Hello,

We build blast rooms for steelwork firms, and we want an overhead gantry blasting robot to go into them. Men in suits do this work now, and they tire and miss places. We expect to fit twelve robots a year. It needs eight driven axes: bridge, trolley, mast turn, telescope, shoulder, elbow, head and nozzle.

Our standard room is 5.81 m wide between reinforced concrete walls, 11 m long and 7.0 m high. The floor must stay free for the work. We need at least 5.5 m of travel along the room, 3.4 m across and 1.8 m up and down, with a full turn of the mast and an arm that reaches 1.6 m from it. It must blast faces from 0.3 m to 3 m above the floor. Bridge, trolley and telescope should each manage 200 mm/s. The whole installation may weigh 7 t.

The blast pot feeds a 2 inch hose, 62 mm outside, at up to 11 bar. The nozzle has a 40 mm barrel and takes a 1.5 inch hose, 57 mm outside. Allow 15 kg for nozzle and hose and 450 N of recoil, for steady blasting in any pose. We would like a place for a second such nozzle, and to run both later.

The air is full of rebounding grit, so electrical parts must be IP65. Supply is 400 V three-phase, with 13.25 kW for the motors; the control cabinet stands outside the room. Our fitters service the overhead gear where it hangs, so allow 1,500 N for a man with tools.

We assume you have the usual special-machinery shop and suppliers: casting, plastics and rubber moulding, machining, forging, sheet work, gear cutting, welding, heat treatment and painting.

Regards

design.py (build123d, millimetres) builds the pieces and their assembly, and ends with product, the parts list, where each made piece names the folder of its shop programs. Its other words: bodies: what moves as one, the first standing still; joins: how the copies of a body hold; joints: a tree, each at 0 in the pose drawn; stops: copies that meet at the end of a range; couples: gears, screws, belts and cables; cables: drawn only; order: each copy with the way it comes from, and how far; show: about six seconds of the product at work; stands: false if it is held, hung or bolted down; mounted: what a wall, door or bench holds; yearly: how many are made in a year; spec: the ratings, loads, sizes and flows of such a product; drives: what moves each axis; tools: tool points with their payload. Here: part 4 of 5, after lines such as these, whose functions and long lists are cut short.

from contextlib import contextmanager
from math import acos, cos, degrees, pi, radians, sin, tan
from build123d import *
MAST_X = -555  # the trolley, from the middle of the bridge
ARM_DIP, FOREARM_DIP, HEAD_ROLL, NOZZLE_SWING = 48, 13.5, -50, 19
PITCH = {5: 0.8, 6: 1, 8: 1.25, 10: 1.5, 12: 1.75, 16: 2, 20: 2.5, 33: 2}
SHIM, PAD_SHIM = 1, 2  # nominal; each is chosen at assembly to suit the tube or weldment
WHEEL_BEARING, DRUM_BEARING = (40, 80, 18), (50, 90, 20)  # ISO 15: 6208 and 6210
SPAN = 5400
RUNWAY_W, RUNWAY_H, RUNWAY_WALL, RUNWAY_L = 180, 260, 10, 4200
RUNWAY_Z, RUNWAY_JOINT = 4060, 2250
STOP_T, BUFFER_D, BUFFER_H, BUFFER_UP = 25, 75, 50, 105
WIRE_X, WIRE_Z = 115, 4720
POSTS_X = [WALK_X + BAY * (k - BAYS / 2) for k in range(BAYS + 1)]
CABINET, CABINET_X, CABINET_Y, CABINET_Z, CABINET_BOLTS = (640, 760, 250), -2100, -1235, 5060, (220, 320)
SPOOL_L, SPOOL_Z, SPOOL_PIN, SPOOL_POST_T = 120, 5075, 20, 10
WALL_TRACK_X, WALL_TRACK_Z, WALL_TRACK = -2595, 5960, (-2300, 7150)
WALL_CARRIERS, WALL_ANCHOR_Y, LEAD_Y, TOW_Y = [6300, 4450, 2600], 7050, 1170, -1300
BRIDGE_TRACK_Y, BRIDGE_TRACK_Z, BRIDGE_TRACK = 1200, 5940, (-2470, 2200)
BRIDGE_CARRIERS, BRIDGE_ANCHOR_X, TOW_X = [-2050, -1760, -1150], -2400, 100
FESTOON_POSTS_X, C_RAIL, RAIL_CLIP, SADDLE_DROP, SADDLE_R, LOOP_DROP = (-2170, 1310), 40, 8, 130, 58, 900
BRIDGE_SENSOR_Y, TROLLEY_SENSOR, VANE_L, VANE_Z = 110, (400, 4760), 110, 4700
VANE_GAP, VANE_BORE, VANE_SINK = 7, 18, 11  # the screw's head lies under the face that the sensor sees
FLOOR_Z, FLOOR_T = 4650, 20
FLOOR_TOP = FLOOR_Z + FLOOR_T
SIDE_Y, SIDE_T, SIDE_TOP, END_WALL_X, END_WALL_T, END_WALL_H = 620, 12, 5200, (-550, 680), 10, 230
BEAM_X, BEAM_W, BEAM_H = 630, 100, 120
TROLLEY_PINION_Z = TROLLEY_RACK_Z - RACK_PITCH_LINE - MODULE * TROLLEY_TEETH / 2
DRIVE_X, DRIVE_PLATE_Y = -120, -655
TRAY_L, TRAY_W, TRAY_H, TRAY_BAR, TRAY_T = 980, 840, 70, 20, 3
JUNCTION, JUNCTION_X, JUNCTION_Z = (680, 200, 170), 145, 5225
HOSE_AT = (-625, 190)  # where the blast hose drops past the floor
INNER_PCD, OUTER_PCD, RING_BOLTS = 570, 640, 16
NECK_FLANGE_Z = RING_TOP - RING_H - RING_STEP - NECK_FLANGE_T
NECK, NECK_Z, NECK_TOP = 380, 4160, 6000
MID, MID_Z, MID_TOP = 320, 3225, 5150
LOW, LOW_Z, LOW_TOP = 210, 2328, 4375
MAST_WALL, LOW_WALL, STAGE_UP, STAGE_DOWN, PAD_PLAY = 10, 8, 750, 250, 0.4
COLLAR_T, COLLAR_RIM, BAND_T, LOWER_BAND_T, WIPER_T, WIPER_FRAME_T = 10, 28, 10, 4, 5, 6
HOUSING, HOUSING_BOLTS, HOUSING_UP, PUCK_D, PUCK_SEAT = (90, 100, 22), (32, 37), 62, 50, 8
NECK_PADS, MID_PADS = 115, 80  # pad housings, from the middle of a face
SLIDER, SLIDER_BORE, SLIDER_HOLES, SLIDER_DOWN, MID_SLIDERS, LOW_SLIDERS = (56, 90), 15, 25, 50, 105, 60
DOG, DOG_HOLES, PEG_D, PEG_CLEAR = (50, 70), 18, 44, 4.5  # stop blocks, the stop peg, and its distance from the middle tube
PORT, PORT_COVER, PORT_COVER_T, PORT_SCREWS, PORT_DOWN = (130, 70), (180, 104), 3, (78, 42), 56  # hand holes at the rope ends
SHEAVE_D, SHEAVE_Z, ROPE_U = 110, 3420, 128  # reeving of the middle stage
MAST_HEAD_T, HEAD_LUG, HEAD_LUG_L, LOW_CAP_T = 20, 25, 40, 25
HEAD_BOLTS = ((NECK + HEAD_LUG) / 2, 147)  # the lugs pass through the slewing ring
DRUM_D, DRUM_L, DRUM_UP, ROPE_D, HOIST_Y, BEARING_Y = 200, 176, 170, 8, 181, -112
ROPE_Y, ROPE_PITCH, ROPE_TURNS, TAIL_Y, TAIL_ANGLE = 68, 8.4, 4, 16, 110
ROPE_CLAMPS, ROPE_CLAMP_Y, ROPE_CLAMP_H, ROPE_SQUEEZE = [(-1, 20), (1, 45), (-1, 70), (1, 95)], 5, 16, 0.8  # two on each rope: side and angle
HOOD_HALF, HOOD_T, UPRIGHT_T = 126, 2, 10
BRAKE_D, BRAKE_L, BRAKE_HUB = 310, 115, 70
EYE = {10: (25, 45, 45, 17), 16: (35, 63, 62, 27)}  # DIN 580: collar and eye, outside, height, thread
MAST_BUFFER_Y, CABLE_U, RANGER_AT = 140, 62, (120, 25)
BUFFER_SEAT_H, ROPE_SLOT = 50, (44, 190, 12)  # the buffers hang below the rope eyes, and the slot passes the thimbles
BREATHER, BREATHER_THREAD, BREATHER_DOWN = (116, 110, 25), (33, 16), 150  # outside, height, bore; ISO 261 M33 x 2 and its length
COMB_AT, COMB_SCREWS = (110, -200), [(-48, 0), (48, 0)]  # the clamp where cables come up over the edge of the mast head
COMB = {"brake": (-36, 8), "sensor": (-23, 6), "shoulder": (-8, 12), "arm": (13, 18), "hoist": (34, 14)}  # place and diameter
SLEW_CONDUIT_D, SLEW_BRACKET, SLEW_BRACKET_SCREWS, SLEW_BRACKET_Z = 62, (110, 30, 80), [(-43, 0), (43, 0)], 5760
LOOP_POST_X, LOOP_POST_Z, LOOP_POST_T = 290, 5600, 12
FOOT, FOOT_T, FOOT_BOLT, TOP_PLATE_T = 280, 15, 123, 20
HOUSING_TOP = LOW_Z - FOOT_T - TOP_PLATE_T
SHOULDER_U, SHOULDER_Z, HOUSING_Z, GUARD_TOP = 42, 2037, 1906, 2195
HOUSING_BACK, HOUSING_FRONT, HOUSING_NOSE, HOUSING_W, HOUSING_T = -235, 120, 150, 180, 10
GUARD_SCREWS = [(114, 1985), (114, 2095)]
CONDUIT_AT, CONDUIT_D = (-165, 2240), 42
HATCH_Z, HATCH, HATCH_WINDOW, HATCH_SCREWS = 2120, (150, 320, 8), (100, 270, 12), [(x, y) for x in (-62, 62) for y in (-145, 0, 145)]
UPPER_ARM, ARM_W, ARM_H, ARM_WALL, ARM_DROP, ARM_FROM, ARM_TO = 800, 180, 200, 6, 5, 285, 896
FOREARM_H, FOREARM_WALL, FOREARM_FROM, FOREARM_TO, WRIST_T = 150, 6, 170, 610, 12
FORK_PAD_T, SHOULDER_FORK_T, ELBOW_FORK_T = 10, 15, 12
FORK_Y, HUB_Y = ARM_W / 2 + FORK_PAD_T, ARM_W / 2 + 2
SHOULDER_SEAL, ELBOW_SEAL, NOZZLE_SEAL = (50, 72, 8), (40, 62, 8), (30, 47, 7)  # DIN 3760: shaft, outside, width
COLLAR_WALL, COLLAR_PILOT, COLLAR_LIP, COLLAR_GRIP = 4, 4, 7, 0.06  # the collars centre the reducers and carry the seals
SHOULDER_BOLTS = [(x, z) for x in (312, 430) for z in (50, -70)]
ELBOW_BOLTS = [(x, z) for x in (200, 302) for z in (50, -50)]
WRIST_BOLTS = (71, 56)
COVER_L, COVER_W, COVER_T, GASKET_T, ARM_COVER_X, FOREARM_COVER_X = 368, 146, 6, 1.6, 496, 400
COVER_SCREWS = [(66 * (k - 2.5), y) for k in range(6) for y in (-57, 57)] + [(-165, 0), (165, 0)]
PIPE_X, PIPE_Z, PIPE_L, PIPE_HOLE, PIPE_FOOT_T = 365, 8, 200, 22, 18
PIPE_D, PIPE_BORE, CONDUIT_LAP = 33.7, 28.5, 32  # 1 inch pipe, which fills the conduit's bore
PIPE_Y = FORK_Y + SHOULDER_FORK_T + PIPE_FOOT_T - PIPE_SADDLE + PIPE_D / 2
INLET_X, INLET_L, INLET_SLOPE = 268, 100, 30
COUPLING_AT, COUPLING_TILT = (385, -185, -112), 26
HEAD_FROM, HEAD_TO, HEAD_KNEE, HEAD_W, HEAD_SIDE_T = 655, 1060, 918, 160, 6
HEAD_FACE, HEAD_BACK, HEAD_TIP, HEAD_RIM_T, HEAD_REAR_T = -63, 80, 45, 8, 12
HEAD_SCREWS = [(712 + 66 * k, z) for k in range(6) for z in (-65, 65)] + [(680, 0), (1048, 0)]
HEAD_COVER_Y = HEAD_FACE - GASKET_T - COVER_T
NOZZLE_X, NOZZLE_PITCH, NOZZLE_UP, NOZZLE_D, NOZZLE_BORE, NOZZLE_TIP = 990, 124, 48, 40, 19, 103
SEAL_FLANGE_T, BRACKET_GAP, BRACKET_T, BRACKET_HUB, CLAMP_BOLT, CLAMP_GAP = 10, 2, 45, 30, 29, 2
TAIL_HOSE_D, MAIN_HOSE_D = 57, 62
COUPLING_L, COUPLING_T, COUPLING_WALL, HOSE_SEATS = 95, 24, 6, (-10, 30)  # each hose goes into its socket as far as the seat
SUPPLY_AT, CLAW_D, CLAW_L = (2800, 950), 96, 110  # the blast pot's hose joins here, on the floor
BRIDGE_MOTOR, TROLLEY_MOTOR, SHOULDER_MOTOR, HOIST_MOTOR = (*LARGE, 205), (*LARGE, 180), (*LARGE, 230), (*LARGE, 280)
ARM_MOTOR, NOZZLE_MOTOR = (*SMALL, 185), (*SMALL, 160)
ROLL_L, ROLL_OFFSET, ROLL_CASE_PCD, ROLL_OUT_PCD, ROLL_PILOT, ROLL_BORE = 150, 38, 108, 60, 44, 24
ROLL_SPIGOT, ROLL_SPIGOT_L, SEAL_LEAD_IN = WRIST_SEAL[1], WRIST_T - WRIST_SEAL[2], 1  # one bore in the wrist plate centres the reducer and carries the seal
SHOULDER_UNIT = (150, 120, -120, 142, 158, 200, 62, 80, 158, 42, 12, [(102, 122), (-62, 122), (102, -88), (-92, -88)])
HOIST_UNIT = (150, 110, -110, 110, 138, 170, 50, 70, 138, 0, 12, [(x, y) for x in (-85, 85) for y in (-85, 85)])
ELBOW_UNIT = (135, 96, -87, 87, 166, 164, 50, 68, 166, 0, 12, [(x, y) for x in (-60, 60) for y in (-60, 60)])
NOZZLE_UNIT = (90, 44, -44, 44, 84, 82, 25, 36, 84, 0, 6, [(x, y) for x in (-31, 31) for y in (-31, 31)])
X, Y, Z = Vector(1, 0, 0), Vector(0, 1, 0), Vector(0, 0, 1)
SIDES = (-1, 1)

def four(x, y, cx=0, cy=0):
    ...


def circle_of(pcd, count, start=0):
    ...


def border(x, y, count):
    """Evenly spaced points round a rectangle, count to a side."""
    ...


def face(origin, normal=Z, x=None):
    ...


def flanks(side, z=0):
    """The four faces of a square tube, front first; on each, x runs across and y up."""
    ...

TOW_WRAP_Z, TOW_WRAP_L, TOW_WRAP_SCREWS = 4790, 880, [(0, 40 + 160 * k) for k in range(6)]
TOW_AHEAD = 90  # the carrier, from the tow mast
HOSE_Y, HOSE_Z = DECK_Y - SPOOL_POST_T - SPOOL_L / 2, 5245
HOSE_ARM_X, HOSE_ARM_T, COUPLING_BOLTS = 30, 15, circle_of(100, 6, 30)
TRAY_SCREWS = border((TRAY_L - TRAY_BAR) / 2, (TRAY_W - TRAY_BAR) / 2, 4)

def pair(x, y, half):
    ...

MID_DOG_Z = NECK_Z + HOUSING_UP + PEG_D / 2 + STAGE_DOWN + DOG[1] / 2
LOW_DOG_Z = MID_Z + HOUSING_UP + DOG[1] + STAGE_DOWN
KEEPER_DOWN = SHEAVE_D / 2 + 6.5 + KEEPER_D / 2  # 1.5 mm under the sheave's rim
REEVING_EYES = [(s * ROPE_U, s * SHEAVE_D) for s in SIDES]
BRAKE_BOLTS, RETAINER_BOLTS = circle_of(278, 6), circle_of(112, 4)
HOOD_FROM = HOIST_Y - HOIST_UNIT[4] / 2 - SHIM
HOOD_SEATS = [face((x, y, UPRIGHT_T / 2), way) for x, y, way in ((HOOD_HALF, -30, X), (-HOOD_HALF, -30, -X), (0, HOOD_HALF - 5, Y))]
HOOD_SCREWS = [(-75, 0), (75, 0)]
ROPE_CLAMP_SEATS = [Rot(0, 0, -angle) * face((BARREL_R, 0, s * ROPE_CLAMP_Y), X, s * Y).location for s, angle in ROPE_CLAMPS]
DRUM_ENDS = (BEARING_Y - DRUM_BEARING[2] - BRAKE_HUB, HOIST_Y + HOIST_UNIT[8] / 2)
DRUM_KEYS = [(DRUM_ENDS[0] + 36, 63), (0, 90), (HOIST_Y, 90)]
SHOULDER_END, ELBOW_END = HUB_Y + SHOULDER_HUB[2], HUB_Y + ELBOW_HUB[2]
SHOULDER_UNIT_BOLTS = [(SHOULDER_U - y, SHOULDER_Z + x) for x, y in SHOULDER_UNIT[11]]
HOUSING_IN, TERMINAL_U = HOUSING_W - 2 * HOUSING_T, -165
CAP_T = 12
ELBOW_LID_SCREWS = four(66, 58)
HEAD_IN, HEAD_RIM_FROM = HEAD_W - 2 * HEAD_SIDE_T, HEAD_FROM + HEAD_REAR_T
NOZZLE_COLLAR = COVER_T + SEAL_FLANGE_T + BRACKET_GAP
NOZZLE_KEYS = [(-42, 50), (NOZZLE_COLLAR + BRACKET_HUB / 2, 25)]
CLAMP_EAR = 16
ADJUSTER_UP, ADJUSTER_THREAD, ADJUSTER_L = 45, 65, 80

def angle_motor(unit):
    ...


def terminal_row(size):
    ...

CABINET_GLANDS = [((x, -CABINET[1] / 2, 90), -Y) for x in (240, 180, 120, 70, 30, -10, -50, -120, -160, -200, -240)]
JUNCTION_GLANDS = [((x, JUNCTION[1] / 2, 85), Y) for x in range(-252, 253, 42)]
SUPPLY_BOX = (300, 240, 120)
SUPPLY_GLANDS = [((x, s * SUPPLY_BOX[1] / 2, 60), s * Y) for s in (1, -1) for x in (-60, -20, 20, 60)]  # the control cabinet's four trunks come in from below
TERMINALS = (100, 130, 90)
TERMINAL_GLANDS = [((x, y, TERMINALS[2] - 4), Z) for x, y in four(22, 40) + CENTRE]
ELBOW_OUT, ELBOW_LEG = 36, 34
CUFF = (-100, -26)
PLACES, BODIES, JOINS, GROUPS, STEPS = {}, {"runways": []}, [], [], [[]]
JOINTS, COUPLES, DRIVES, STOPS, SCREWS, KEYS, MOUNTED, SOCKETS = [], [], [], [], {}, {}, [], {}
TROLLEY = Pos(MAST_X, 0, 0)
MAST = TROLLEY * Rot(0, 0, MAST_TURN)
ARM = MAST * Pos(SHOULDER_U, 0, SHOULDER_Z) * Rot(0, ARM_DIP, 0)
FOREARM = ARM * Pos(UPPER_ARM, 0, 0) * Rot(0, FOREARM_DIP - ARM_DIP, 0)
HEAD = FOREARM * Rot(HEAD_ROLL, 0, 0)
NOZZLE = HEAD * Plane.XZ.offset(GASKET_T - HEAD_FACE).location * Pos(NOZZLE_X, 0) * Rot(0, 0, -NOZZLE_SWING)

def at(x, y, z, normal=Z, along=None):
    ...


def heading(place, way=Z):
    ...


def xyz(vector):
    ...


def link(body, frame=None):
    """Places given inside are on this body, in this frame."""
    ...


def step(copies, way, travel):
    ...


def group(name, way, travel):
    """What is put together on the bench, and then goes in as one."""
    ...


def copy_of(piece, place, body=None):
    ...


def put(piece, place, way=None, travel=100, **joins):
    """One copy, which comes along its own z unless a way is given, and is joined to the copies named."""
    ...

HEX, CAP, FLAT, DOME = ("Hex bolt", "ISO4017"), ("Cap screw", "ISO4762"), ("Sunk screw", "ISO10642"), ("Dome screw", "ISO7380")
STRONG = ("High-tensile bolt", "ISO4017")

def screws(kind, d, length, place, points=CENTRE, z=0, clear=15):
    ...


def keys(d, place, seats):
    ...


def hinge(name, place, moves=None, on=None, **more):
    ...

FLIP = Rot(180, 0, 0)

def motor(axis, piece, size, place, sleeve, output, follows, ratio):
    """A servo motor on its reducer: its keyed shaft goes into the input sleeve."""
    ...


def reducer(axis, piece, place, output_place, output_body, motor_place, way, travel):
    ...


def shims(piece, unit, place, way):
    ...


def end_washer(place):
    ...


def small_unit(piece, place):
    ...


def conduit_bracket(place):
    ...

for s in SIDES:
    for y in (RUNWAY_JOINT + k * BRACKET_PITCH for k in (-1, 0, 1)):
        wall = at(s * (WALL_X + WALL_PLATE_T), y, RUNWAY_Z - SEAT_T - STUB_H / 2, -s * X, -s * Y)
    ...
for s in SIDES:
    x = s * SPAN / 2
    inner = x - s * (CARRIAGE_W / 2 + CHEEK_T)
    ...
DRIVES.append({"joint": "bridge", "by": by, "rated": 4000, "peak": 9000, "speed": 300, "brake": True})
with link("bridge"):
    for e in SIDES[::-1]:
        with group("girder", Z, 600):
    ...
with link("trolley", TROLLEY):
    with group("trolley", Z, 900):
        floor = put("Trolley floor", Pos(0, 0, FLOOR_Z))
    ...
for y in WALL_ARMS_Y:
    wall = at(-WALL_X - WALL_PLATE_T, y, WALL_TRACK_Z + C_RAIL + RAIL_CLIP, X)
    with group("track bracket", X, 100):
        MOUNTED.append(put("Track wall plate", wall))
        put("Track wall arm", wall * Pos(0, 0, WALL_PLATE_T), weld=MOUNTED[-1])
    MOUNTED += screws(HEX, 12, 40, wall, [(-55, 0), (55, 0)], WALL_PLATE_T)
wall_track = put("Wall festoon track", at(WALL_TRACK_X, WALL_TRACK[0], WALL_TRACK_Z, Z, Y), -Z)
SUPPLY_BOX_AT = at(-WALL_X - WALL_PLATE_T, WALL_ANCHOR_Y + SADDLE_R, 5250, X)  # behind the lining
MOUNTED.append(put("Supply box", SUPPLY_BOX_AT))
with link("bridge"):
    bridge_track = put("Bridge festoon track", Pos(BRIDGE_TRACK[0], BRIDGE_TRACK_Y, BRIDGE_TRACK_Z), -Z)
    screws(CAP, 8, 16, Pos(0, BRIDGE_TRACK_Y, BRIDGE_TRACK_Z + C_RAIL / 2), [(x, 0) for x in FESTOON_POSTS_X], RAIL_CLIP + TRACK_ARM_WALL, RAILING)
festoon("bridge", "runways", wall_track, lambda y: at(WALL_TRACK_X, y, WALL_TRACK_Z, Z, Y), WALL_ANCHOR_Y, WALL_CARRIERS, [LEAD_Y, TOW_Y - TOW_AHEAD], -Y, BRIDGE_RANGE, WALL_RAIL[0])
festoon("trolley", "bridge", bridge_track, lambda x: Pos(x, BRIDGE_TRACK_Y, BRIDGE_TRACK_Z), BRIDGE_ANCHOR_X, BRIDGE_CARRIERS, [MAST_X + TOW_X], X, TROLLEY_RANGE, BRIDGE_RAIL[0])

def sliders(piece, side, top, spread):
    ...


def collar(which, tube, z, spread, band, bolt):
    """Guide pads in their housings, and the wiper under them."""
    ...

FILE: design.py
with link("mast", MAST):
    with group("mast neck", -Z, 1550):
        neck = put("Neck tube", Pos(0, 0, NECK_Z))
        flange = put("Neck flange", Pos(0, 0, NECK_FLANGE_Z), -Z, 500, weld=neck)
        put("Upper collar flange", Pos(0, 0, NECK_Z - COLLAR_T), -Z, weld=neck)
        for k, flank in enumerate(flanks(NECK)):
            put("Collar band" if k else "Collar front band", flank.location * Pos(0, NECK_Z + HOUSING_UP), weld=neck)
            for s in SIDES:
                put("Neck gusset", flank.location * at(s * 160 + 5, NECK_FLANGE_Z, 0, -X, Z), flank.z_dir, weld=[neck, flange])
        for x, y in four(*HEAD_BOLTS):
            put("Head lug", Pos(x, y, NECK_TOP - HEAD_LUG_L), x * X, weld=neck)
    screws(HEX, 12, 40, at(0, 0, NECK_FLANGE_Z, -Z), circle_of(OUTER_PCD, RING_BOLTS))
    vane = flanks(NECK, VANE_Z)[0].location
    put("Turn vane", vane, [10 * X, 900 * Z, 300 * X])
    screws(CAP, 10, 110, vane, z=VANE_L - VANE_SINK)
with link("trolley", TROLLEY):
    with group("tray", -Z, 500):
        tray = put("Tray cover", Pos(0, 0, FLOOR_Z - TRAY_H - TRAY_T))
        put("Tray seal", Pos(0, 0, FLOOR_Z - TRAY_H), glue=tray)
    screws(HEX, 8, 16, at(0, 0, FLOOR_Z - TRAY_H, -Z), TRAY_SCREWS, TRAY_T)
with link("middle stage", MAST), group("middle stage", -Z, 1100):
    middle = put("Middle tube", Pos(0, 0, MID_Z))
    put("Lower collar flange", Pos(0, 0, MID_Z - COLLAR_T), -Z, weld=middle)
    for k, flank in enumerate(flanks(MID, MID_Z + HOUSING_UP)):
        put("Lower side band" if k % 2 else "Lower front band", flank.location, weld=middle)
    middle_dog = put("Stop dog", flanks(MID, MID_DOG_Z)[0].location, weld=middle)
    sliders("Middle slider", MID, MID_TOP, MID_SLIDERS)
with link("mast", MAST):
    collar("Upper", NECK, NECK_Z, NECK_PADS, BAND_T, 30)
with link("lower stage", MAST), group("lower stage", -Z, 1350):
    lower = put("Lower tube", Pos(0, 0, LOW_Z))
    put("Mast foot", Pos(0, 0, LOW_Z - FOOT_T), -Z, weld=lower)
    put("Cable saddle", at(LOW_WALL - LOW / 2, -8, LOW_TOP - 75, X), Z, 150, weld=lower)
    lower_cap = put("Lower tube cap", Pos(0, 0, LOW_TOP), weld=lower)
    lower_dogs = [put("Stop dog", flank.location, weld=lower) for flank in flanks(LOW, LOW_DOG_Z)[1::2]]
    sliders("Lower slider", LOW, LOW_TOP, LOW_SLIDERS)
    step([copy_of("Hoist eye bolt", Pos(x, y, LOW_TOP + LOW_CAP_T)) for x, y in pair(0, 0, ROPE_Y)], Z, 50)
    for s in SIDES:
        put("Rope adjuster", Pos(s * ROPE_U, 0, LOW_TOP), [-60 * Z, 80 * s * X])
        put("Lock nut", Pos(s * ROPE_U, 0, LOW_TOP + LOW_CAP_T), travel=40)
with link("middle stage", MAST):
    for name, flank in zip(("front sheave", "rear sheave"), flanks(MID, SHEAVE_Z)[::2]):
        pin = flank.location * Pos(SHEAVE_D / 2, 0, -MAST_WALL) * FLIP
        with group("sheave", -Z, 350):
            put("Sheave pin", pin)
            with link(name):
                put("Reeving sheave", pin * Pos(0, 0, 12.2), flank.z_dir)
            with group("rope keeper", flank.z_dir, 100):
                put("Rope keeper", pin * Pos(0, KEEPER_DOWN, 12), weld=put("Sheave spacer", pin))
        screws(FLAT, 10, 25, flank.location, [(s * SHEAVE_D / 2, 0) for s in SIDES])
        hinge(name, pin)
    for flank in flanks(MID, MID_Z + HOUSING_UP)[1::2]:
        put("Stop block", flank.location * Pos(0, 0, -MAST_WALL) * FLIP, -Z, 200)
        screws(HEX, 12, 30, flank.location, pair(0, 0, DOG_HOLES), LOWER_BAND_T)
    collar("Lower", MID, MID_Z, MID_PADS, LOWER_BAND_T, 35)

# Hoist
DRUM = at(-DRUM_D / 2, 0, NECK_TOP + MAST_HEAD_T + DRUM_UP, Y, X)
with link("mast", MAST):
    with group("mast head", Z, 150):
        head = put("Mast head", Pos(0, 0, NECK_TOP))
        buffer_seats = [at(x, y, NECK_TOP, -Z) for x, y in pair(0, 0, MAST_BUFFER_Y)]
        for seat in buffer_seats:
            put("Buffer seat", seat, weld=head)
        for s in SIDES:
            put("Hoist upright", DRUM * Pos(0, 0, HOIST_Y + s * (HOIST_UNIT[4] / 2 + SHIM + UPRIGHT_T / 2) + UPRIGHT_T / 2) * FLIP, Z, weld=head)
        stand = put("Bearing upright", DRUM * Pos(0, 0, BEARING_Y) * FLIP, Z, weld=head)
        deck = Pos(0, 0, NECK_TOP + MAST_HEAD_T)
        small_unit("Distance sensor", deck * Pos(*RANGER_AT))  # it looks down at the lower tube's cap, and stops the hoist if the cap lags the drum: a slack rope
        put("Cable entry", deck * Pos(CABLE_U, 0))
        screws(CAP, 5, 30, deck, pair(CABLE_U, 0, 32), 22)
        comb = at(*COMB_AT, NECK_TOP + MAST_HEAD_T / 2, -Y)
        put("Cable clamp", comb)
        screws(CAP, 5, 40, comb, COMB_SCREWS, 30)
        put("Bearing retainer", DRUM * Pos(0, 0, BEARING_Y), Z, 300)
        screws(HEX, 6, 16, DRUM * Pos(0, 0, BEARING_Y), RETAINER_BOLTS, 5)
        top_buffer = [put("Buffer", seat * Pos(0, 0, BUFFER_SEAT_H)) for seat in buffer_seats][0]
        step([copy_of("Reeving eye bolt", at(x, y, NECK_TOP, -Z)) for x, y in REEVING_EYES], -Z, 30)
    screws(HEX, 12, 40, Pos(0, 0, NECK_TOP), four(*HEAD_BOLTS), MAST_HEAD_T)
    unit = DRUM * Pos(0, 0, HOIST_Y)
    seat = unit * angle_motor(HOIST_UNIT).location * Rot(0, 0, 180)
    sleeve, output = reducer("telescope", "Hoist gearbox", unit, unit, "drum", seat, Z, 300)
    shims("Hoist shim", HOIST_UNIT, unit, Z)
    for side in (unit, unit * FLIP):
        screws(HEX, 12, 25, side, HOIST_UNIT[11], HOIST_UNIT[4] / 2 + SHIM + UPRIGHT_T)
    bearing = DRUM * Pos(0, 0, BEARING_Y - DRUM_BEARING[2])
    rings = [copy_of("Drum bearing inner ring", bearing, "drum"), copy_of("Drum bearing outer ring", bearing)]
    step(rings, -Y, 40)
    JOINS.append([rings[1], stand, "press"])
    with link("drum"):
        put("Drum spacer", DRUM * Pos(0, 0, DRUM_L / 2), [-40 * Y, 200 * Z])
        put("Drum spacer", DRUM * Pos(0, 0, BEARING_Y), [40 * Y, 250 * Z])
        put("Hoist drum", DRUM * Pos(0, 0, -DRUM_L / 2), Z, 300)
        with group("drum shaft", Y, 500):
            put("Drum shaft", DRUM)
            keys(50, DRUM, DRUM_KEYS[1:])
        keys(50, DRUM, DRUM_KEYS[:1])
    step([copy_of("Drum brake case", bearing * FLIP), copy_of("Drum brake rotor", bearing * FLIP, "drum")], -Y, 100)
    screws(CAP, 10, 130, bearing * FLIP, BRAKE_BOLTS, BRAKE_L)
    with link("drum"):
        end_washer(DRUM * Pos(0, 0, DRUM_ENDS[0]) * FLIP)
        end_washer(DRUM * Pos(0, 0, DRUM_ENDS[1]))
        for clamp in ROPE_CLAMP_SEATS:
            put("Rope clamp", DRUM * clamp, travel=25)
            screws(HEX, 8, 30, DRUM * clamp, z=ROPE_CLAMP_H)
    hinge("drum", DRUM)
    by = motor("telescope", "Servo 3000 W", HOIST_MOTOR, seat, sleeve, output, "drum", 120)
    hood = DRUM * Pos(0, 0, HOOD_FROM) * FLIP
    put("Drum hood", hood, Z, 350)
    for seat in HOOD_SEATS:
        screws(CAP, 5, 16, hood * seat.location, HOOD_SCREWS, HOOD_T)
    for flank in flanks(NECK, NECK_TOP - PORT_DOWN)[::2]:
        put("Port gasket", flank.location)
        put("Port cover", flank.location * Pos(0, 0, GASKET_T))
        screws(DOME, 6, 12, flank.location, four(*PORT_SCREWS), GASKET_T + PORT_COVER_T)
    conduit_bracket(at(COMB_AT[0], -NECK / 2, SLEW_BRACKET_Z, -Y))
    put("Breather filter", flanks(NECK, NECK_TOP - BREATHER_DOWN)[1].location, travel=40)
COUPLES.append({"follows": "drum", "drive": "telescope", "ratio": -degrees(2 / DRUM_D), "cable": True})
COUPLES.append({"follows": "middle stage", "drive": "telescope", "ratio": 0.5, "cable": True})
DRIVES.append({"joint": "telescope", "by": by, "rated": 8000, "peak": 13500, "speed": 260, "brake": True})  # 9.5 N m, 120:1, 200 mm drum
STOPS += [
    {"joint": "telescope", "at": 2 * STAGE_UP, "between": [lower_cap, top_buffer]},
    {"joint": "telescope", "at": -2 * STAGE_DOWN, "between": [lower_dogs[0], "Stop block-1"]},
    {"joint": "middle stage", "at": STAGE_UP, "between": [middle, top_buffer]},
    {"joint": "middle stage", "at": -STAGE_DOWN, "between": [middle_dog, "Stop peg-1"]},
]

# Shoulder housing
NEAR = at(0, 0, 0, -Y)  # a link's side view: x along it, y up, z toward the viewer


def beside(s, y, t):
    """Where a flat piece of the side view lies when its inner face is y from the middle, on side s."""
    return NEAR * Pos(0, 0, y if s < 0 else -y - t)


def outward(s, y, x=0, z=0):
    return at(x, s * y, z, s * Y, X)


def seen(s, points):
    """Points of the side view, as they lie on outward(s)."""
    return [(x, -s * z) for x, z in points]


with link("lower stage", MAST):
    with group("shoulder housing", -Z, 250):
        top = put("Housing top", Pos(0, 0, HOUSING_TOP))
        cheeks = [put("Housing side", Pos(0, 0, HOUSING_Z) * beside(s, HOUSING_IN / 2, HOUSING_T), -Z, weld=top) for s in SIDES]
        hatch = at(HOUSING_BACK, 0, HATCH_Z, -X, -Y)
        put("Housing back", hatch * Pos(0, 0, -8), weld=[top, *cheeks])
        put("Housing floor", Pos(0, 0, HOUSING_Z), -Z, weld=cheeks)
        put("Housing brow", Pos(0, 0, GUARD_TOP + 1), X, 150, weld=cheeks)
        TERMINALS_AT = Pos(TERMINAL_U, 0, HOUSING_Z + 8)
        put("Arm terminal box", TERMINALS_AT, X, 400)
        screws(DOME, 6, 16, at(TERMINAL_U, 0, HOUSING_Z, -Z), pair(0, 0, 40))
        unit = at(SHOULDER_U, 0, SHOULDER_Z, -Y, Z)
        seat = unit * angle_motor(SHOULDER_UNIT).location
        sleeve, output = reducer("shoulder", "Shoulder reducer", unit, MAST.inverse() * ARM * NEAR, "upper arm", seat, X, 300)
        shims("Shoulder shim", SHOULDER_UNIT, unit, X)
        with group("guard", X, 120):
            guard = put("Housing guard", Pos(0, 0, HOUSING_Z))
            for z, way in ((GUARD_TOP, Z), (HOUSING_Z - 3, -Z)):
                put("Guard lid", Pos(0, 0, z), way, weld=guard)
        for s in SIDES:
            side = outward(s, HOUSING_W / 2)
            screws(STRONG, 12, 30, side, seen(s, SHOULDER_UNIT_BOLTS))  # class 10.9: eight hold 9,900 N m by friction
            screws(DOME, 6, 12, side, seen(s, GUARD_SCREWS), 3)
            put("Conduit elbow", at(CONDUIT_AT[0], s * HOUSING_W / 2, CONDUIT_AT[1], s * Y, X / 4 - Z))
        put("Hatch gasket", hatch)
        put("Hatch", hatch * Pos(0, 0, GASKET_T))
        screws(FLAT, 6, 16, hatch, HATCH_SCREWS, GASKET_T + COVER_T)
        by = motor("shoulder", "Servo 2000 W", SHOULDER_MOTOR, seat, sleeve, output, "shoulder", 840)
    for p in border(FOOT_BOLT, FOOT_BOLT, 3):
        screws(HEX, 12, 35, Pos(*p, LOW_Z))
DRIVES.append({"joint": "shoulder", "by": by, "rated": 2450, "peak": 4000, "speed": 21.5, "brake": True})  # 6.4 N m, 840:1; the reducer is the limit: 1600 N m at 15 rpm, 2450 at 3.6


def fork(s, joint, t):
    cheek = put(f"{joint} fork", beside(s, FORK_Y, t))
    return cheek, put(f"{joint} hub", outward(s, HUB_Y), -s * Y, weld=cheek)

def joint_shaft(joint, output, housing, walls):
    shaft = put(f"{joint} shaft", NEAR, travel=300, press=output)
    for s, wall in zip(SIDES, walls):
        with link(housing):
            carrier = put(f"{joint} collar", outward(s, ARM_W / 2), press=wall)
            put(f"{joint} seal", outward(s, ARM_W / 2 + COLLAR_LIP - SHOULDER_SEAL[2]), press=carrier)
    return shaft


def lock_forks(joint, shaft, hubs, end):
    """Once the link is bolted between its forks."""
    for s, boss in hubs.items():
        put(f"{joint} clamping set", outward(s, HUB_Y + COLLAR_LIP), travel=45, clamp=[shaft, boss])
        put(f"{joint} cap", outward(s, end))
        screws(FLAT, 12, 30, outward(s, end + CAP_T))


def conduit_end(pipe, mouth):
    """The conduit goes over its pipe, and a clamp squeezes it there."""
    cuff = put("Conduit end", mouth * Pos(0, 0, -CONDUIT_LAP), travel=40, clamp=pipe)
    put("Conduit clamp", mouth * Pos(0, 0, -CONDUIT_LAP / 2), travel=40, clamp=cuff)


def cover(place):
    put("Arm gasket", place)
    put("Arm cover", place * Pos(0, 0, GASKET_T))
    screws(FLAT, 6, 16, place, COVER_SCREWS, GASKET_T + COVER_T)


# Upper arm
pipes, hubs = {}, {}
COUPLING = Pos(COUPLING_AT) * Rot(0, -COUPLING_TILT, 0) * at(0, 0, 0, X)
with link("upper arm", ARM):
    shaft = joint_shaft("Shoulder", output, "lower stage", cheeks)
    for s in SIDES:
        with group("shoulder fork", s * Y, 80):
            cheek, hubs[s] = fork(s, "Shoulder", SHOULDER_FORK_T)
            foot = put("Pipe foot", outward(s, FORK_Y + SHOULDER_FORK_T, PIPE_X, PIPE_Z), weld=cheek)
            pipes[s] = put("Conduit pipe", at(PIPE_X, s * PIPE_Y, PIPE_Z, X, -s * Y), s * Y, weld=foot)
            if s < 0:
                put("Coupling bracket", COUPLING * Pos(0, 0, -10), -Y, weld=cheek)
    with group("upper arm", X, 250):
        tube = put("Upper arm tube", Location())
        put("Upper arm cap", at(ARM_FROM, 0, -ARM_DROP, -X), weld=tube)
        for s in SIDES:
            put("Shoulder fork pad", beside(s, ARM_W / 2, FORK_PAD_T), s * Y, weld=tube)
        for s in SIDES:
            put("Arm grommet", outward(s, ARM_W / 2 - ARM_WALL, PIPE_X, PIPE_Z) * FLIP, [-30 * s * Y, 600 * X], press=tube)
        unit = at(UPPER_ARM, 0, 0, Y, -X)
        seat = unit * angle_motor(ELBOW_UNIT).location
        with group("elbow drive", X, 450):
            sleeve, output = reducer("elbow", "Elbow reducer", unit, ARM.inverse() * FOREARM * NEAR, "forearm", seat, X, 100)
            by = motor("elbow", "Arm servo 1000 W", ARM_MOTOR, seat, sleeve, output, "elbow", 900)
        shims("Elbow shim", ELBOW_UNIT, unit, X)
        for s in SIDES:
            screws(HEX, 12, 25, outward(s, ARM_W / 2, UPPER_ARM), ELBOW_UNIT[11])  # class 8.8: eight hold 4,200 N m by friction
        put("Lid gasket", at(ARM_TO, 0, 0, X))
        put("Elbow lid", at(ARM_TO + GASKET_T, 0, 0, X))
        screws(FLAT, 6, 16, at(ARM_TO + GASKET_T + COVER_T, 0, 0, X), ELBOW_LID_SCREWS)
        cover(Pos(ARM_COVER_X, 0, ARM_H / 2 - ARM_DROP))
    for s in SIDES:
        screws(HEX, 12, 30, outward(s, FORK_Y + SHOULDER_FORK_T), seen(s, SHOULDER_BOLTS))  # pad and tube are tapped as one, after welding
    lock_forks("Shoulder", shaft, hubs, SHOULDER_END)
    put("Hose coupling", COUPLING, travel=120)
    screws(HEX, 8, 35, COUPLING, COUPLING_BOLTS, COUPLING_T)
    for s, e in four(1, 1):
        conduit_end(pipes[s], at(PIPE_X + e * PIPE_L / 2, s * PIPE_Y, PIPE_Z, e * X, Z))
DRIVES.append({"joint": "elbow", "by": by, "rated": 950, "peak": 1500, "speed": 19.9, "brake": True})  # 3.2 N m, 900:1; the reducer is the limit: 610 N m at 12.5 rpm, 950 at 3.3


# Forearm
def inlet(s):
    way = Vector(-cos(radians(INLET_SLOPE)), s * sin(radians(INLET_SLOPE)), 0)
    return at(INLET_X, s * (FORK_Y + ELBOW_FORK_T), 0, way, Vector(way.Y * s, -way.X * s, 0))


with link("forearm", FOREARM):
    shaft = joint_shaft("Elbow", output, "upper arm", [tube, tube])
    for s in SIDES:
        with group("elbow fork", s * Y, 80):
            cheek, hubs[s] = fork(s, "Elbow", ELBOW_FORK_T)
            pipes[s] = put("Inlet pipe", inlet(s), s * Y, weld=cheek)
    with group("forearm", X, 250):
        tube = put("Forearm tube", Location())
        put("Forearm cap", at(FOREARM_FROM, 0, 0, -X), weld=tube)
        for s in SIDES:
            put("Elbow fork pad", beside(s, ARM_W / 2, FORK_PAD_T), s * Y, weld=tube)
            for e in SIDES:
                put("Corner block", at(FOREARM_TO - 15 * (s == e), s * WRIST_BOLTS[0], e * WRIST_BOLTS[1], s * e * X, s * Y), X, weld=tube)
        wrist = at(FOREARM_TO, 0, 0, X)
        seat = wrist * Pos(ROLL_OFFSET, 0, -ROLL_L)
        with group("roll drive", X, 400):
            sleeve, output = reducer("head", "Roll reducer", wrist, wrist * Rot(0, 0, HEAD_ROLL), "head", seat, X, 100)
            by = motor("head", "Arm servo 1000 W", ARM_MOTOR, seat, sleeve, output, "head", 100)
            carrier = put("Wrist plate", wrist)
            screws(CAP, 8, 25, wrist, circle_of(ROLL_CASE_PCD, 6, 30), WRIST_T)
            put("Wrist seal", wrist * Pos(0, 0, ROLL_SPIGOT_L), press=carrier)
        screws(HEX, 10, 25, wrist, four(*WRIST_BOLTS), WRIST_T)
        cover(Pos(FOREARM_COVER_X, 0, FOREARM_H / 2))
    for s in SIDES:
        screws(HEX, 12, 30, outward(s, FORK_Y + ELBOW_FORK_T), ELBOW_BOLTS)
    lock_forks("Elbow", shaft, hubs, ELBOW_END)
    for s in SIDES:
        conduit_end(pipes[s], inlet(s) * Pos(0, 0, INLET_L) * Rot(0, 0, 90))
DRIVES.append({"joint": "head", "by": by, "rated": 250, "peak": 500, "speed": 180, "brake": True})  # 3.2 N m, 100:1

# Head and nozzle
with link("head", HEAD):
    with group("head box", X, 80):
        rear = put("Head rear", at(HEAD_FROM, 0, 0, X))
        put("Wrist shield", at(HEAD_FROM, 0, 0, -X), weld=rear)
        back = put("Head back", Pos(0, 0, -HEAD_IN / 2), X, weld=rear)
        rim = put("Head rim", NEAR * Pos(0, 0, -HEAD_FACE - HEAD_RIM_T), weld=[rear, back])
        for s in SIDES:
            put("Head side", Pos(0, 0, s * (HEAD_W - HEAD_SIDE_T) / 2 - HEAD_SIDE_T / 2), s * Z, weld=[rear, back, rim])
    screws(CAP, 8, 25, at(HEAD_RIM_FROM, 0, 0, X), circle_of(ROLL_OUT_PCD, 6))
    put("Head gasket", NEAR * Pos(0, 0, -HEAD_FACE))
    unit = at(NOZZLE_X, HEAD_FACE - GASKET_T + NOZZLE_UNIT[4] / 2, 0, -Y, -X)
    seat, shaft = unit * angle_motor(NOZZLE_UNIT).location * Rot(0, 0, 90), HEAD.inverse() * NOZZLE
    with group("nozzle drive", -Y, 160):
        sleeve, output = reducer("nozzle", "Nozzle reducer", unit, shaft * Pos(0, 0, -NOZZLE_UNIT[4] / 2), "nozzle", seat, Y, 100)
        by = motor("nozzle", "Servo 750 W", NOZZLE_MOTOR, seat, sleeve, output, "nozzle", 84)
        with link("nozzle", NOZZLE):
            with group("nozzle shaft", Z, 120):
                put("Nozzle shaft", Location())
                keys(25, Location(), NOZZLE_KEYS[:1])
            put("Nozzle washer", at(0, 0, -NOZZLE_UNIT[4], -Z))
            screws(HEX, 8, 20, at(0, 0, -NOZZLE_UNIT[4], -Z), z=4)
        put("Head cover", NEAR * Pos(0, 0, GASKET_T - HEAD_FACE))
        gland = outward(-1, -HEAD_COVER_Y, NOZZLE_X)
        put("Shaft seal", gland * Pos(0, 0, SEAL_FLANGE_T - NOZZLE_SEAL[2]), press=put("Seal flange", gland))
        screws(HEX, 6, 25, gland, NOZZLE_UNIT[11], 5)
    screws(FLAT, 6, 16, NEAR, HEAD_SCREWS, -HEAD_COVER_Y)
DRIVES.append({"joint": "nozzle", "by": by, "rated": 70, "peak": 160, "speed": 215, "brake": True})  # 2.4 N m, 84:1; the reducer is the limit

JET = at(0, NOZZLE_PITCH / 2, NOZZLE_COLLAR + NOZZLE_UP, X)
with link("nozzle", NOZZLE):
    keys(25, Location(), NOZZLE_KEYS[1:])
    put("Nozzle bracket", at(-BRACKET_T / 2, 0, NOZZLE_COLLAR, X), Z)
    put("Nozzle washer", Pos(0, 0, NOZZLE_COLLAR + BRACKET_HUB))
    screws(HEX, 8, 20, Pos(0, 0, NOZZLE_COLLAR + BRACKET_HUB + 4))
    nozzle = put("Nozzle", JET, Z)
    for s in SIDES:
        saddle = Pos(0, s * NOZZLE_PITCH / 2, NOZZLE_COLLAR + NOZZLE_UP - CLAMP_GAP * (s < 0))  # the empty clamp is screwed right down
        put("Nozzle clamp", saddle * at(-BRACKET_T / 2, 0, 0, X), Z, clamp=[nozzle] * (s > 0))
        screws(CAP, 6, 25, saddle, pair(0, 0, CLAMP_BOLT), CLAMP_EAR)
    cuff = put("Hose end", JET * Pos(0, 0, CUFF[0]), -X, clamp=nozzle)
    for z, turn in ((CUFF[1] - 14, 0), (CUFF[0] + 22, 60)):
        put("Hose clamp", JET * Pos(0, 0, z) * Rot(0, 0, turn), -X, clamp=cuff)

SUPPLY = at(*SUPPLY_AT, CLAW_D / 2, -Y)
put("Claw coupling", SUPPLY, Z)


# ---------------------------------------------------------------- hoses, ropes and cables
CABLES = []
WORLD = Location()
FRAMES = {"trolley": TROLLEY, "mast": MAST, "drum": MAST, "middle stage": MAST, "lower stage": MAST, "upper arm": ARM, "forearm": FOREARM, "head": HEAD, "nozzle": NOZZLE}
BLUE, ORANGE, HOSE, DUSTY = "#1f3fb0 plastic", "#e0701a plastic", "#1e2024 rubber", "#8d8b86 rubber"


def on(body, *spots, frame=None):
    """Points of a cable on a body, each (x, y, z, direction), in that body's frame."""
    frame = FRAMES.get(body, WORLD) if frame is None else frame
    return [[body, xyz((frame * Pos(x, y, z)).position), xyz(heading(frame, way))] for x, y, z, way in spots]


def cable(d, finish, *runs):
    CABLES.append({"d": d, "finish": finish, "through": [point for run in runs for point in run]})


def plug(body, axis, lead=40):
    return on(body, *[(0, 0, -z, Z) for z in sorted({lead, 0}, reverse=True)], frame=SOCKETS[axis])


def gland(body, box, size, entry, out=1):
    """From the nearest terminal of a box out through a gland."""
    (x, y, z), way = entry
    _, h, deep = terminal_row(size)
    mouth = Vector(x, y, z)
    terminal = Vector(x, y, deep) if way.Z else Vector(x, way.Y * h / 2, deep - 4)
    chord = (mouth - terminal).normalized()
    spots = [(terminal, chord * 2 * chord.dot(way) - way), (mouth, way), (mouth + way * 40, way)]
    return on(body, *[(*point, along * out) for point, along in spots[::out]], frame=FRAMES.get(body, WORLD) * box)


def from_cabinet(k, out=1):
    return gland("bridge", CABINET_AT, CABINET, CABINET_GLANDS[k], out)


def from_junction(k, out=1):
    return gland("trolley", JUNCTION_AT, JUNCTION, JUNCTION_GLANDS[k], out)


def from_terminals(k, out=1):
    return gland("lower stage", TERMINALS_AT, TERMINALS, TERMINAL_GLANDS[k], out)


def saddle(body, x, y, z, way):
    """Up over a carrier's saddle and down again."""
    middle, r = Vector(x, y, z - SADDLE_DROP + 4), SADDLE_R
    return on(body, (*(middle - way * r), Z), (*(middle + Z * r), way), (*(middle + way * r), -Z), frame=WORLD)


def into(body, coupling):
    return on(body, (0, 0, -COUPLING_L, Z), (0, 0, HOSE_SEATS[0], Z), frame=coupling)


def out_of(body, coupling):
    return on(body, (0, 0, HOSE_SEATS[1], Z), (0, 0, COUPLING_L, Z), frame=coupling)


# Blast hoses, all for 12 bar: along the floor, which gives the bridge its slack, up to the right end of the bridge, over the rollers, down past the trolley to the coupling, and on to the nozzle
cable(MAIN_HOSE_D, DUSTY, on("runways", (0, 0, CLAW_L, Z), frame=SUPPLY), on("runways", *[(x, y, CLAW_D / 2, way) for x, y, way in ((2840, -1950, -Y), (2580, -2250, -X), (2330, -1950, Y))]),
      on("bridge", (2600, HOSE_Y - 280, 70, Y + 0.2 * Z), (2330, HOSE_Y, 580, Z - 0.55 * X), (2135, HOSE_Y, 1400, Z), (2190, HOSE_Y, 3000, Z + 0.03 * X)))
cable(MAIN_HOSE_D, HOSE,
      on("bridge", (2190, HOSE_Y, 3000, Z + 0.03 * X), (2235, HOSE_Y, 3950, Z + 0.08 * X), (2299, HOSE_Y, 4500, Z), (2222, HOSE_Y, 5000, Z - X), (1850, HOSE_Y, 5112, 0.1 * Z - X), *[(x, HOSE_Y, SPOOL_Z + 63, -X) for x in POSTS_X[4:2:-1]]),
      into("trolley", TROLLEY * TOW_COUPLING))
cable(MAIN_HOSE_D, HOSE, out_of("trolley", TROLLEY * TOW_COUPLING),
      on("trolley", (-BEAM_X, -860, SIDE_TOP + BEAM_H + 40, 0.8 * Y - X), (-790, -450, 5310, Y - 0.2 * Z), (-700, 40, 5130, Y - Z + 0.3 * X), (*HOSE_AT, FLOOR_TOP + 170, -Z), (*HOSE_AT, FLOOR_Z - 40, -Z), (-622, 170, 4250, -Z)))
cable(MAIN_HOSE_D, DUSTY, on("trolley", (-622, 170, 4250, -Z), (-678, 340, 3260, 0.19 * Y - Z - 0.07 * X), (-800, 520, 1725, -Z)))
cable(MAIN_HOSE_D, HOSE, on("trolley", (-800, 520, 1725, -Z)), on("lower stage", (-1130, 335, 1200, X - 1.2 * Y), (-900, 60, 1430, X - 1.2 * Y + 1.7 * Z), frame=WORLD), into("upper arm", ARM * COUPLING))
cable(TAIL_HOSE_D, HOSE, out_of("upper arm", ARM * COUPLING), on("upper arm", (430, -205, 1440, -Z), frame=MAST),
      on("forearm", (440, -210, 1050, -Z), (760, -230, 795, X), (1085, -235, 1070, X + 1.6 * Z), (1290, -170, 1350, X + 0.7 * Z + 0.4 * Y), frame=MAST), on("nozzle", (0, 0, CUFF[0], Z), frame=NOZZLE * JET))

# Ropes of the telescope, and the lifelines over the runways
DRUM_Z = DRUM.position.Z


def on_drum(s, angle):
    """A point of the rope, so many degrees back from where it runs off."""
    wound = 360 * ROPE_TURNS
    y, a = TAIL_Y + ROPE_PITCH * (wound + TAIL_ANGLE - angle) / 360 * (angle < wound), radians(angle)
    return DRUM_D / 2 * (cos(a) - 1), s * y, DRUM_Z + DRUM_D / 2 * sin(a), X * sin(a) - Z * cos(a)


for s in SIDES:
    tail = [on_drum(s, 360 * ROPE_TURNS + k * TAIL_ANGLE / 3) for k in (3, 2, 1, 0)]
    coils = [on_drum(s, angle) for angle in range(360 * ROPE_TURNS - 90, -1, -90)]
    cable(ROPE_D, "steel", on("drum", *tail), on("mast", *coils), on("lower stage", (0, s * ROPE_Y, LOW_TOP + LOW_CAP_T + EYE[16][2], -Z)))
    cable(5, "steel", on("mast", (s * ROPE_U, s * SHEAVE_D, NECK_TOP - EYE[10][2], -Z)),
          on("middle stage", (s * ROPE_U, s * SHEAVE_D, SHEAVE_Z, -Z), (s * ROPE_U, s * SHEAVE_D / 2, SHEAVE_Z - SHEAVE_D / 2, -s * Y), (s * ROPE_U, 0, SHEAVE_Z, Z)),
          on("lower stage", (s * ROPE_U, 0, LOW_TOP - ADJUSTER_L, Z)))
    cable(10, "steel", on("runways", *[(s * (SPAN / 2 + WIRE_X), RUNWAY_JOINT + e * (RUNWAY_L + STOP_T), WIRE_Z, Y) for e in SIDES]))

# Festoons: two power trunks, one for brakes and sensors and one for the encoders. Fixed runs of cable are tied to the steelwork; the ties are left off
HANGS = [("bridge", BRIDGE_ANCHOR_X), *[(f"trolley carrier {n}", spot) for n, spot in enumerate(BRIDGE_CARRIERS, 1)], ("trolley", MAST_X + TOW_X)]
for k, side in enumerate((-37, -15, 15, 37)):
    x, y, down = WALL_TRACK_X + side, BRIDGE_TRACK_Y + side, TOW_Y - TOW_AHEAD - SADDLE_R
    bundled = four(11, 11, WALL_TRACK_X, TOW_Y - 62)[k]
    cable(18, BLUE, gland("runways", SUPPLY_BOX_AT, SUPPLY_BOX, SUPPLY_GLANDS[k]), saddle("runways", x, WALL_ANCHOR_Y, WALL_TRACK_Z, -Y),
          *[saddle(f"bridge carrier {n}", x, spot, WALL_TRACK_Z, -Y) for n, spot in enumerate(WALL_CARRIERS, 1)],
          saddle("bridge", x, LEAD_Y, WALL_TRACK_Z, -Y)[:2], saddle("bridge", x, TOW_Y - TOW_AHEAD, WALL_TRACK_Z, -Y)[1:],
          on("bridge", (x, down, 5800, -Z), (*bundled, TOW_WRAP_Z + TOW_WRAP_L, -Z), (*bundled, 4660, -Z), (-2440, -1340, 4475 + side / 2, X)), from_cabinet(7 + k, -1))
    lane, over = -2530 + side, TOW_X + 110 - side
    aside = [(lane, -620, 4625, Y), *[(side - SPAN / 2, e * 250, 4620, Y) for e in SIDES], (lane, 620, 4648, Y)]  # over the end carriage, clear of the blast hose
    loops = [saddle(body, a, y, BRIDGE_TRACK_Z, X) + on(body, ((a + b) / 2, y, BRIDGE_TRACK_Z - LOOP_DROP, X), frame=WORLD) for (body, a), (_, b) in zip(HANGS, HANGS[1:])]
    cable(18, BLUE, from_cabinet(6 - k), on("bridge", (-2160 + 40 * k, -1230, 4490, Y - 0.5 * X), (lane, -980, 4570, Y), *aside, (lane, 1000, 4648, Y), (BRIDGE_ANCHOR_X - SADDLE_R, y, 4880, Z)),
          *loops, saddle("trolley", MAST_X + TOW_X, y, BRIDGE_TRACK_Z, X),
          on("trolley", (over - 25, 1320, 5710, Y + 0.3 * X), (over, 1410, 5820, Z), (over, 1220, 6090, -Y), (over, 860, 6090, -Y), (over, 690, 5900, -Z), (over, 690, 5520, -Z), (500 - side, 400, 5300, -Y), (550 - side, -380, 5430, -Y)), from_junction(12 - k, -1))

# Bridge: motors and sensor, below the sweep of the trolley's floor
cable(12, BLUE, from_cabinet(2), on("bridge", (-1970, -1240, 4470, Y), (-2330, -900, 4520, Y), (-2595, -400, 4590, Y), (-2595, 300, 4600, Y), (-2400, 560, 4630, Y + X), (-2325, 650, 4575, Y - 0.9 * Z)), plug("bridge", "left bridge", 20))
for k, d in ((1, 12), (0, 8)):
    lane, x = -900 + 30 * k, 2595 - 25 * k
    run = on("bridge", (-1850 - 60 * k, -1240, 4490, Y), (-1600, lane, 4668, X), (2400, lane, 4668, X), (x - 15, -700, 4590, Y), (x, -100, 4590, Y))
    if k:
        behind = on("bridge", (x, 300, 4590, Y), (2603, 550, 4550, Y), (2603, 720, 4550, Y))  # between wrap and cheek, under the trolley's skirt
        cable(d, BLUE, from_cabinet(k), run, behind, on("bridge", (2505, 820, 4550, -X), (2392, 820, 4550, -X), (2330, 760, 4536, -Y - 0.25 * Z)), plug("bridge", "right bridge", 20))
    else:
        cable(d, HOSE, from_cabinet(k), run, on("bridge", (2612, -30, 4620, Z + 0.5 * X), (2650, 0, 4760, Z), (2665, 55, 4850, Y)), plug("bridge", "Sensor distributor end"))
cable(6, HOSE, on("bridge", (0, 0, 0, -Z), frame=SOCKETS["Sensor distributor"]), on("bridge", (2740, 220, 4690, X - 0.5 * Z), (2795, 220, 4600, -Z), (2795, 220, 4440, -Z)), plug("bridge", "bridge sensor", 20))

# Trolley and mast head
cable(12, ORANGE, from_junction(1), on("trolley", (-130, -600, 5440, Y - 0.6 * X), (-250, -400, 5150, 0.4 * Y - Z), (DRIVE_X - 50, -272, TROLLEY_PINION_Z + 85, X - 0.3 * Z)), plug("trolley", "trolley", 0))
cable(12, ORANGE, from_junction(7), on("trolley", (195, -570, 5440, Y)), plug("trolley", "mast turn", 120))
cable(6, HOSE, from_junction(8), on("trolley", (380, -780, 5480, X), (530, -700, 5350, -Z), (500, -650, 5050, -Z), (440, -650, 4900, -Z - 0.3 * X)), plug("trolley", "trolley sensor", 20))
cable(6, HOSE, from_junction(0), on("trolley", (-260, -560, 5400, Y - X), (-480, -400, 5000, -Z)), plug("trolley", "mast turn sensor", 80))
COMB_Z, LOOP_TOP = NECK_TOP + MAST_HEAD_T + 15, LOOP_POST_Z + 30
LOOP_FROM, LOOP_RISE = Vector(LOOP_POST_X, LOOP_POST_T - SIDE_Y + SLEW_BRACKET[2] / 2), Vector(-10, -360)
IN_LOOP = {"brake": (3, 15), "sensor": (-8, 15), "shoulder": (12, 2), "arm": (-12, 0), "hoist": (6, -13)}  # places in the conduit's bore


def slew_loop(x=0, y=0):
    """Two metres between the brackets, of which the half turn either way takes 1.6."""
    way, end = LOOP_RISE - LOOP_FROM, Vector(COMB_AT[0], -(NECK + SLEW_BRACKET[2]) / 2)
    hanging = [(LOOP_FROM + Z * LOOP_TOP, -Z), (LOOP_FROM + Z * 5000, -Z), (LOOP_FROM + way / 2 + Z * 4800, way), (LOOP_RISE + Z * 5000, Z)]
    rising = [Vector(190, -280, 5350), end + Z * (SLEW_BRACKET_Z - 40), end + Z * (SLEW_BRACKET_Z + 30)]
    frames = [("trolley", TROLLEY * at(*p, along, Z.cross(-way))) for p, along in hanging] + [("mast", MAST * at(*p, Z, Y)) for p in rising]
    return [point for body, frame in frames for point in on(body, (x, y, 0, Z), frame=frame)]


def to_mast_head(name):
    """From the junction box through the conduit into the clamp."""
    k, x, y = 2 + list(COMB).index(name), COMB_AT[0] + COMB[name][0], COMB_AT[1] - 15
    up, down = (JUNCTION_AT * Pos(JUNCTION_GLANDS[k][0])).position, LOOP_FROM + Z * LOOP_TOP
    up.Z = LOOP_TOP
    arch = on("trolley", (*up, Z), (*((up + down) / 2 + Z * 110), down - up))
    return from_junction(k) + arch + slew_loop(*IN_LOOP[name]) + on("mast", (x, y, NECK_TOP - 10, Z), (x, y, COMB_Z, Z))


cable(SLEW_CONDUIT_D, "#26282d plastic", slew_loop())
cable(14, ORANGE, to_mast_head("hoist"), on("mast", (230, -70, DRUM_Z + 60, Y + 0.6 * Z + 0.6 * X), (350, 120, DRUM_Z + 190, X + 1.6 * Y), (385, HOIST_Y, DRUM_Z + 130, -Z)), plug("mast", "telescope", 10))
cable(6, HOSE, to_mast_head("sensor"), on("mast", (140, -140, COMB_Z + 45, Y + 0.6 * X), (195, 0, COMB_Z + 10, Y)), plug("mast", "Distance sensor", 10))
cable(8, HOSE, to_mast_head("brake"), on("mast", (105, -200, DRUM_Z - 45, Z), ((BRAKE_D - DRUM_D) / 2, -190, DRUM_Z, -X)))


def down_the_mast(name, side, back):
    """Down from the mast head, round a loop that rides at half the telescope's speed, and over to the foot."""
    up, down, bend = Vector(COMB_AT[0] + COMB[name][0], COMB_AT[1] - 15, COMB_Z + 20), Vector(CABLE_U, side, COMB_Z + 20), LOW_TOP - 325
    return (to_mast_head(name) + on("mast", (*((up + down) / 2 + Z * 105), down - up), (*down, -Z), (CABLE_U, side, NECK_TOP - 10, -Z))
            + on("middle stage", (CABLE_U, side, bend, -Z), ((CABLE_U + back) / 2, side / 2 - 30, bend - 75, -X - 0.45 * Y), (back, -60, bend, Z))
            + on("lower stage", (back, -60, LOW_TOP - 75, Z), (back, -8, LOW_TOP - 20, Y), (back, 44, LOW_TOP - 75, -Z), (back, 44, 2800, -Z)))


cable(18, ORANGE, down_the_mast("arm", 10, -79), on("lower stage", (-79, 44, 2320, -Z), (-125, 25, 2205, -Z - 0.8 * X)), from_terminals(4, -1))
cable(12, ORANGE, down_the_mast("shoulder", -10, -55), plug("lower stage", "shoulder", 220))


# Arm: a conduit on each side, and the cables in them
def shoulder_way(s, shift=0):
    mouth = at(CONDUIT_AT[0], s * (HOUSING_W / 2 + ELBOW_OUT + shift), CONDUIT_AT[1], X / 4 - Z, Y)
    return (on("lower stage", (0, 0, ELBOW_LEG + 2, Z), frame=MAST * mouth) + on("lower stage", (-60, s * (152 + shift), 2030, X - Z))
            + on("upper arm", (PIPE_X - PIPE_L / 2, s * (PIPE_Y + shift), PIPE_Z, X)))


def elbow_way(s, shift=0):
    return (on("upper arm", (PIPE_X + PIPE_L / 2, s * (PIPE_Y + shift), PIPE_Z, X), (700, s * (158 + shift), -42, X))
            + on("forearm", (70, s * (176 + shift), -8, X), frame=FOREARM) + on("forearm", (shift, 0, INLET_L, -Z), frame=FOREARM * inlet(s)))


def into_forearm(s, shift=0):
    return elbow_way(s, shift) + on("forearm", (0, 0, 20, -Z), frame=FOREARM * inlet(s)) + on("forearm", (INLET_X + 6, s * 78, 0, -s * Y))


def out_of_housing(s, k, shift):
    u, z = CONDUIT_AT
    return from_terminals(k) + on("lower stage", (u, s * 30, z - 60, Z), (u, s * 75, z + shift, s * Y), (u, s * 96, z + shift, s * Y)) + shoulder_way(s, shift)


for s in SIDES:
    cable(CONDUIT_D, "#303034 rubber", shoulder_way(s))
    cable(CONDUIT_D, "#303034 rubber", elbow_way(s))
cable(11, ORANGE, out_of_housing(1, 1, -6), on("upper arm", (PIPE_X - 28, PIPE_Y - 3, PIPE_Z, X), (PIPE_X + 7, PIPE_Y - 38, PIPE_Z, -Y), (PIPE_X + 7, 70, PIPE_Z, -Y)), plug("upper arm", "elbow"))
cable(11, ORANGE, out_of_housing(1, 3, 6), into_forearm(1, 6), on("forearm", (228, 34, -20, -X), (190, 36, 16, Z)), plug("forearm", "head", 60))
cable(11, ORANGE, out_of_housing(-1, 0, 0), into_forearm(-1), on("forearm", (380, -25, 0, X + 0.2 * Y), (465, -11, 0, X + 0.15 * Y), (520, 0, 0, X)), on("head", (HEAD_RIM_FROM + 3, 0, 0, X)), plug("head", "nozzle", 10))

# ---------------------------------------------------------------- parts list
S235, S355, C45, ALLOY, STAINLESS = "mild steel S235", "structural steel S355", "steel C45", "alloy steel 42CrMo4", "stainless steel 304"
YELLOW, GREY, DARK, PALE, BLACK, ZINC = "#f2c200 paint", "#a4a6ab paint", "#26282d paint", "#cfc5b0 paint", "blackened steel", "zinc steel"
MADE = {
    (S355, GREY): "Wall plate, Bracket stub, Bracket cap, Bracket seat, Runway beam, Runway rail, Runway end stop",
    (S235, DARK): "Track wall plate, Track wall arm, Cable saddle, Loop post, Drum hood, Port cover",
    (S355, YELLOW): "Carriage tube, Carriage cheek, Idler cheek, Drive cheek, Window cheek, Carriage pad, Carriage end, Guide lug, Girder, Girder pad, Girder cap, Track web, Track head, Rack block, Trolley stop, Hanger, "
    "Trolley floor, Trolley side, Trolley end wall, Cross beam, Trolley inner cheek, Trolley outer cheek, Trolley end, Drive plate, Drive rib, "
    "Neck tube, Neck flange, Neck gusset, Upper collar flange, Lower collar flange, Head lug, Pad housing, "
    "Housing top, Housing side, Housing back, Housing floor, Shoulder fork, Shoulder hub, Shoulder fork pad, Upper arm tube, Upper arm cap, "
    "Elbow fork, Elbow hub, Elbow fork pad, Forearm tube, Forearm cap, Corner block, Wrist plate, Head rear, Head side, Head rim, Head cover, Seal flange, Coupling bracket",
    (S235, YELLOW): "Cover bar, Lower cover bar, Joist, Edge beam, Grating seat, Post socket, Railing post, Stub post, Top rail, Short top rail, Bay rail, Toe rail, Loop rail, Long loop rail, Loop end, Gate post, "
    "Cabinet arm, Cabinet bar, Spool post, Spool keeper, Chute plate, Festoon foot, Festoon post, Festoon arm, "
    "Tow arm, Tow mast, Tow cap, Tow bar, Switch bracket, Bridge sensor bracket, Trolley sensor bracket, Overtravel cam, Tow blade, Tow tongue, Hose eye, Hose arm, Tray long bar, Tray short bar, Tray cover, Upper wiper frame, Lower wiper frame, "
    "Upper grit lip, Lower grit lip, Housing brow, Housing guard, Guard lid, Hatch, Arm cover, Elbow lid, Pipe foot, Conduit pipe, Inlet pipe, Wrist shield, Head back",
    (S355, "#a8946a paint"): "Collar band, Collar front band",
    (S235, "#6f6c68 paint"): "Lower front band, Lower side band",
    (S355, DARK): "Rack bracket, Rack strip, Middle tube, Lower tube, Mast foot, Lower tube cap, Stop dog, Mast head, Buffer seat, Hoist upright, Bearing upright",
    (S235, PALE): "Drive cover end",
    (S235, ZINC): "Apron bar, Rail sweeper, Bearing retainer, End washer, Grating clip, Bridge spacer, Trolley spacer, Drum spacer, Spool pin, Sheave spacer, Rope keeper, Shoulder collar, Elbow collar, Nozzle washer, Stop block, Turn vane",
    (C45, BLACK): "Bridge axle, Trolley axle, Stop peg, Sheave pin, Hoist drum, Nozzle bracket, Nozzle clamp",
    (ALLOY, BLACK): "Travel wheel, Drum shaft, Shoulder shaft, Elbow shaft, Nozzle shaft",
    (STAINLESS, "stainless steel"): "Shoulder cap, Elbow cap, Rack shim, Pad shim, Slider shim, Hoist shim, Shoulder shim, Elbow shim",
    ("acetal (POM)", "white plastic"): "Hose spool, Upper guide pad, Lower guide pad, Middle slider, Lower slider, Reeving sheave",
    ("rubber NR", "#cfc5b0 rubber"): "Drive wrap, Tow wrap, Cabinet apron, Apron flap, Trolley skirt, Wheel flap",
    ("rubber NBR", "black rubber"): "Tray seal, Upper wiper, Lower wiper, Port gasket, Hatch gasket, Arm gasket, Lid gasket, Head gasket",
}


def tapped(plane, d, points, depth, male=False):
    return [{"male": male, "d": d, "pitch": PITCH.get(d, 1.5), "from": xyz(plane.from_local_coords((x, y, 0))), "to": xyz(plane.from_local_coords((x, y, -depth)))} for x, y in points]


def bought(name, finish, grams, threads=(), material="steel", **more):
    return {"bought": name, "finish": finish, "material": material, "grams": grams, **({"threads": list(threads)} if threads else {}), **more}


def seat_threads(size, plane):
    return tapped(face(plane.origin, -plane.z_dir, plane.x_dir), size[5], four(size[4], size[4]), 2 * size[5] + 1)
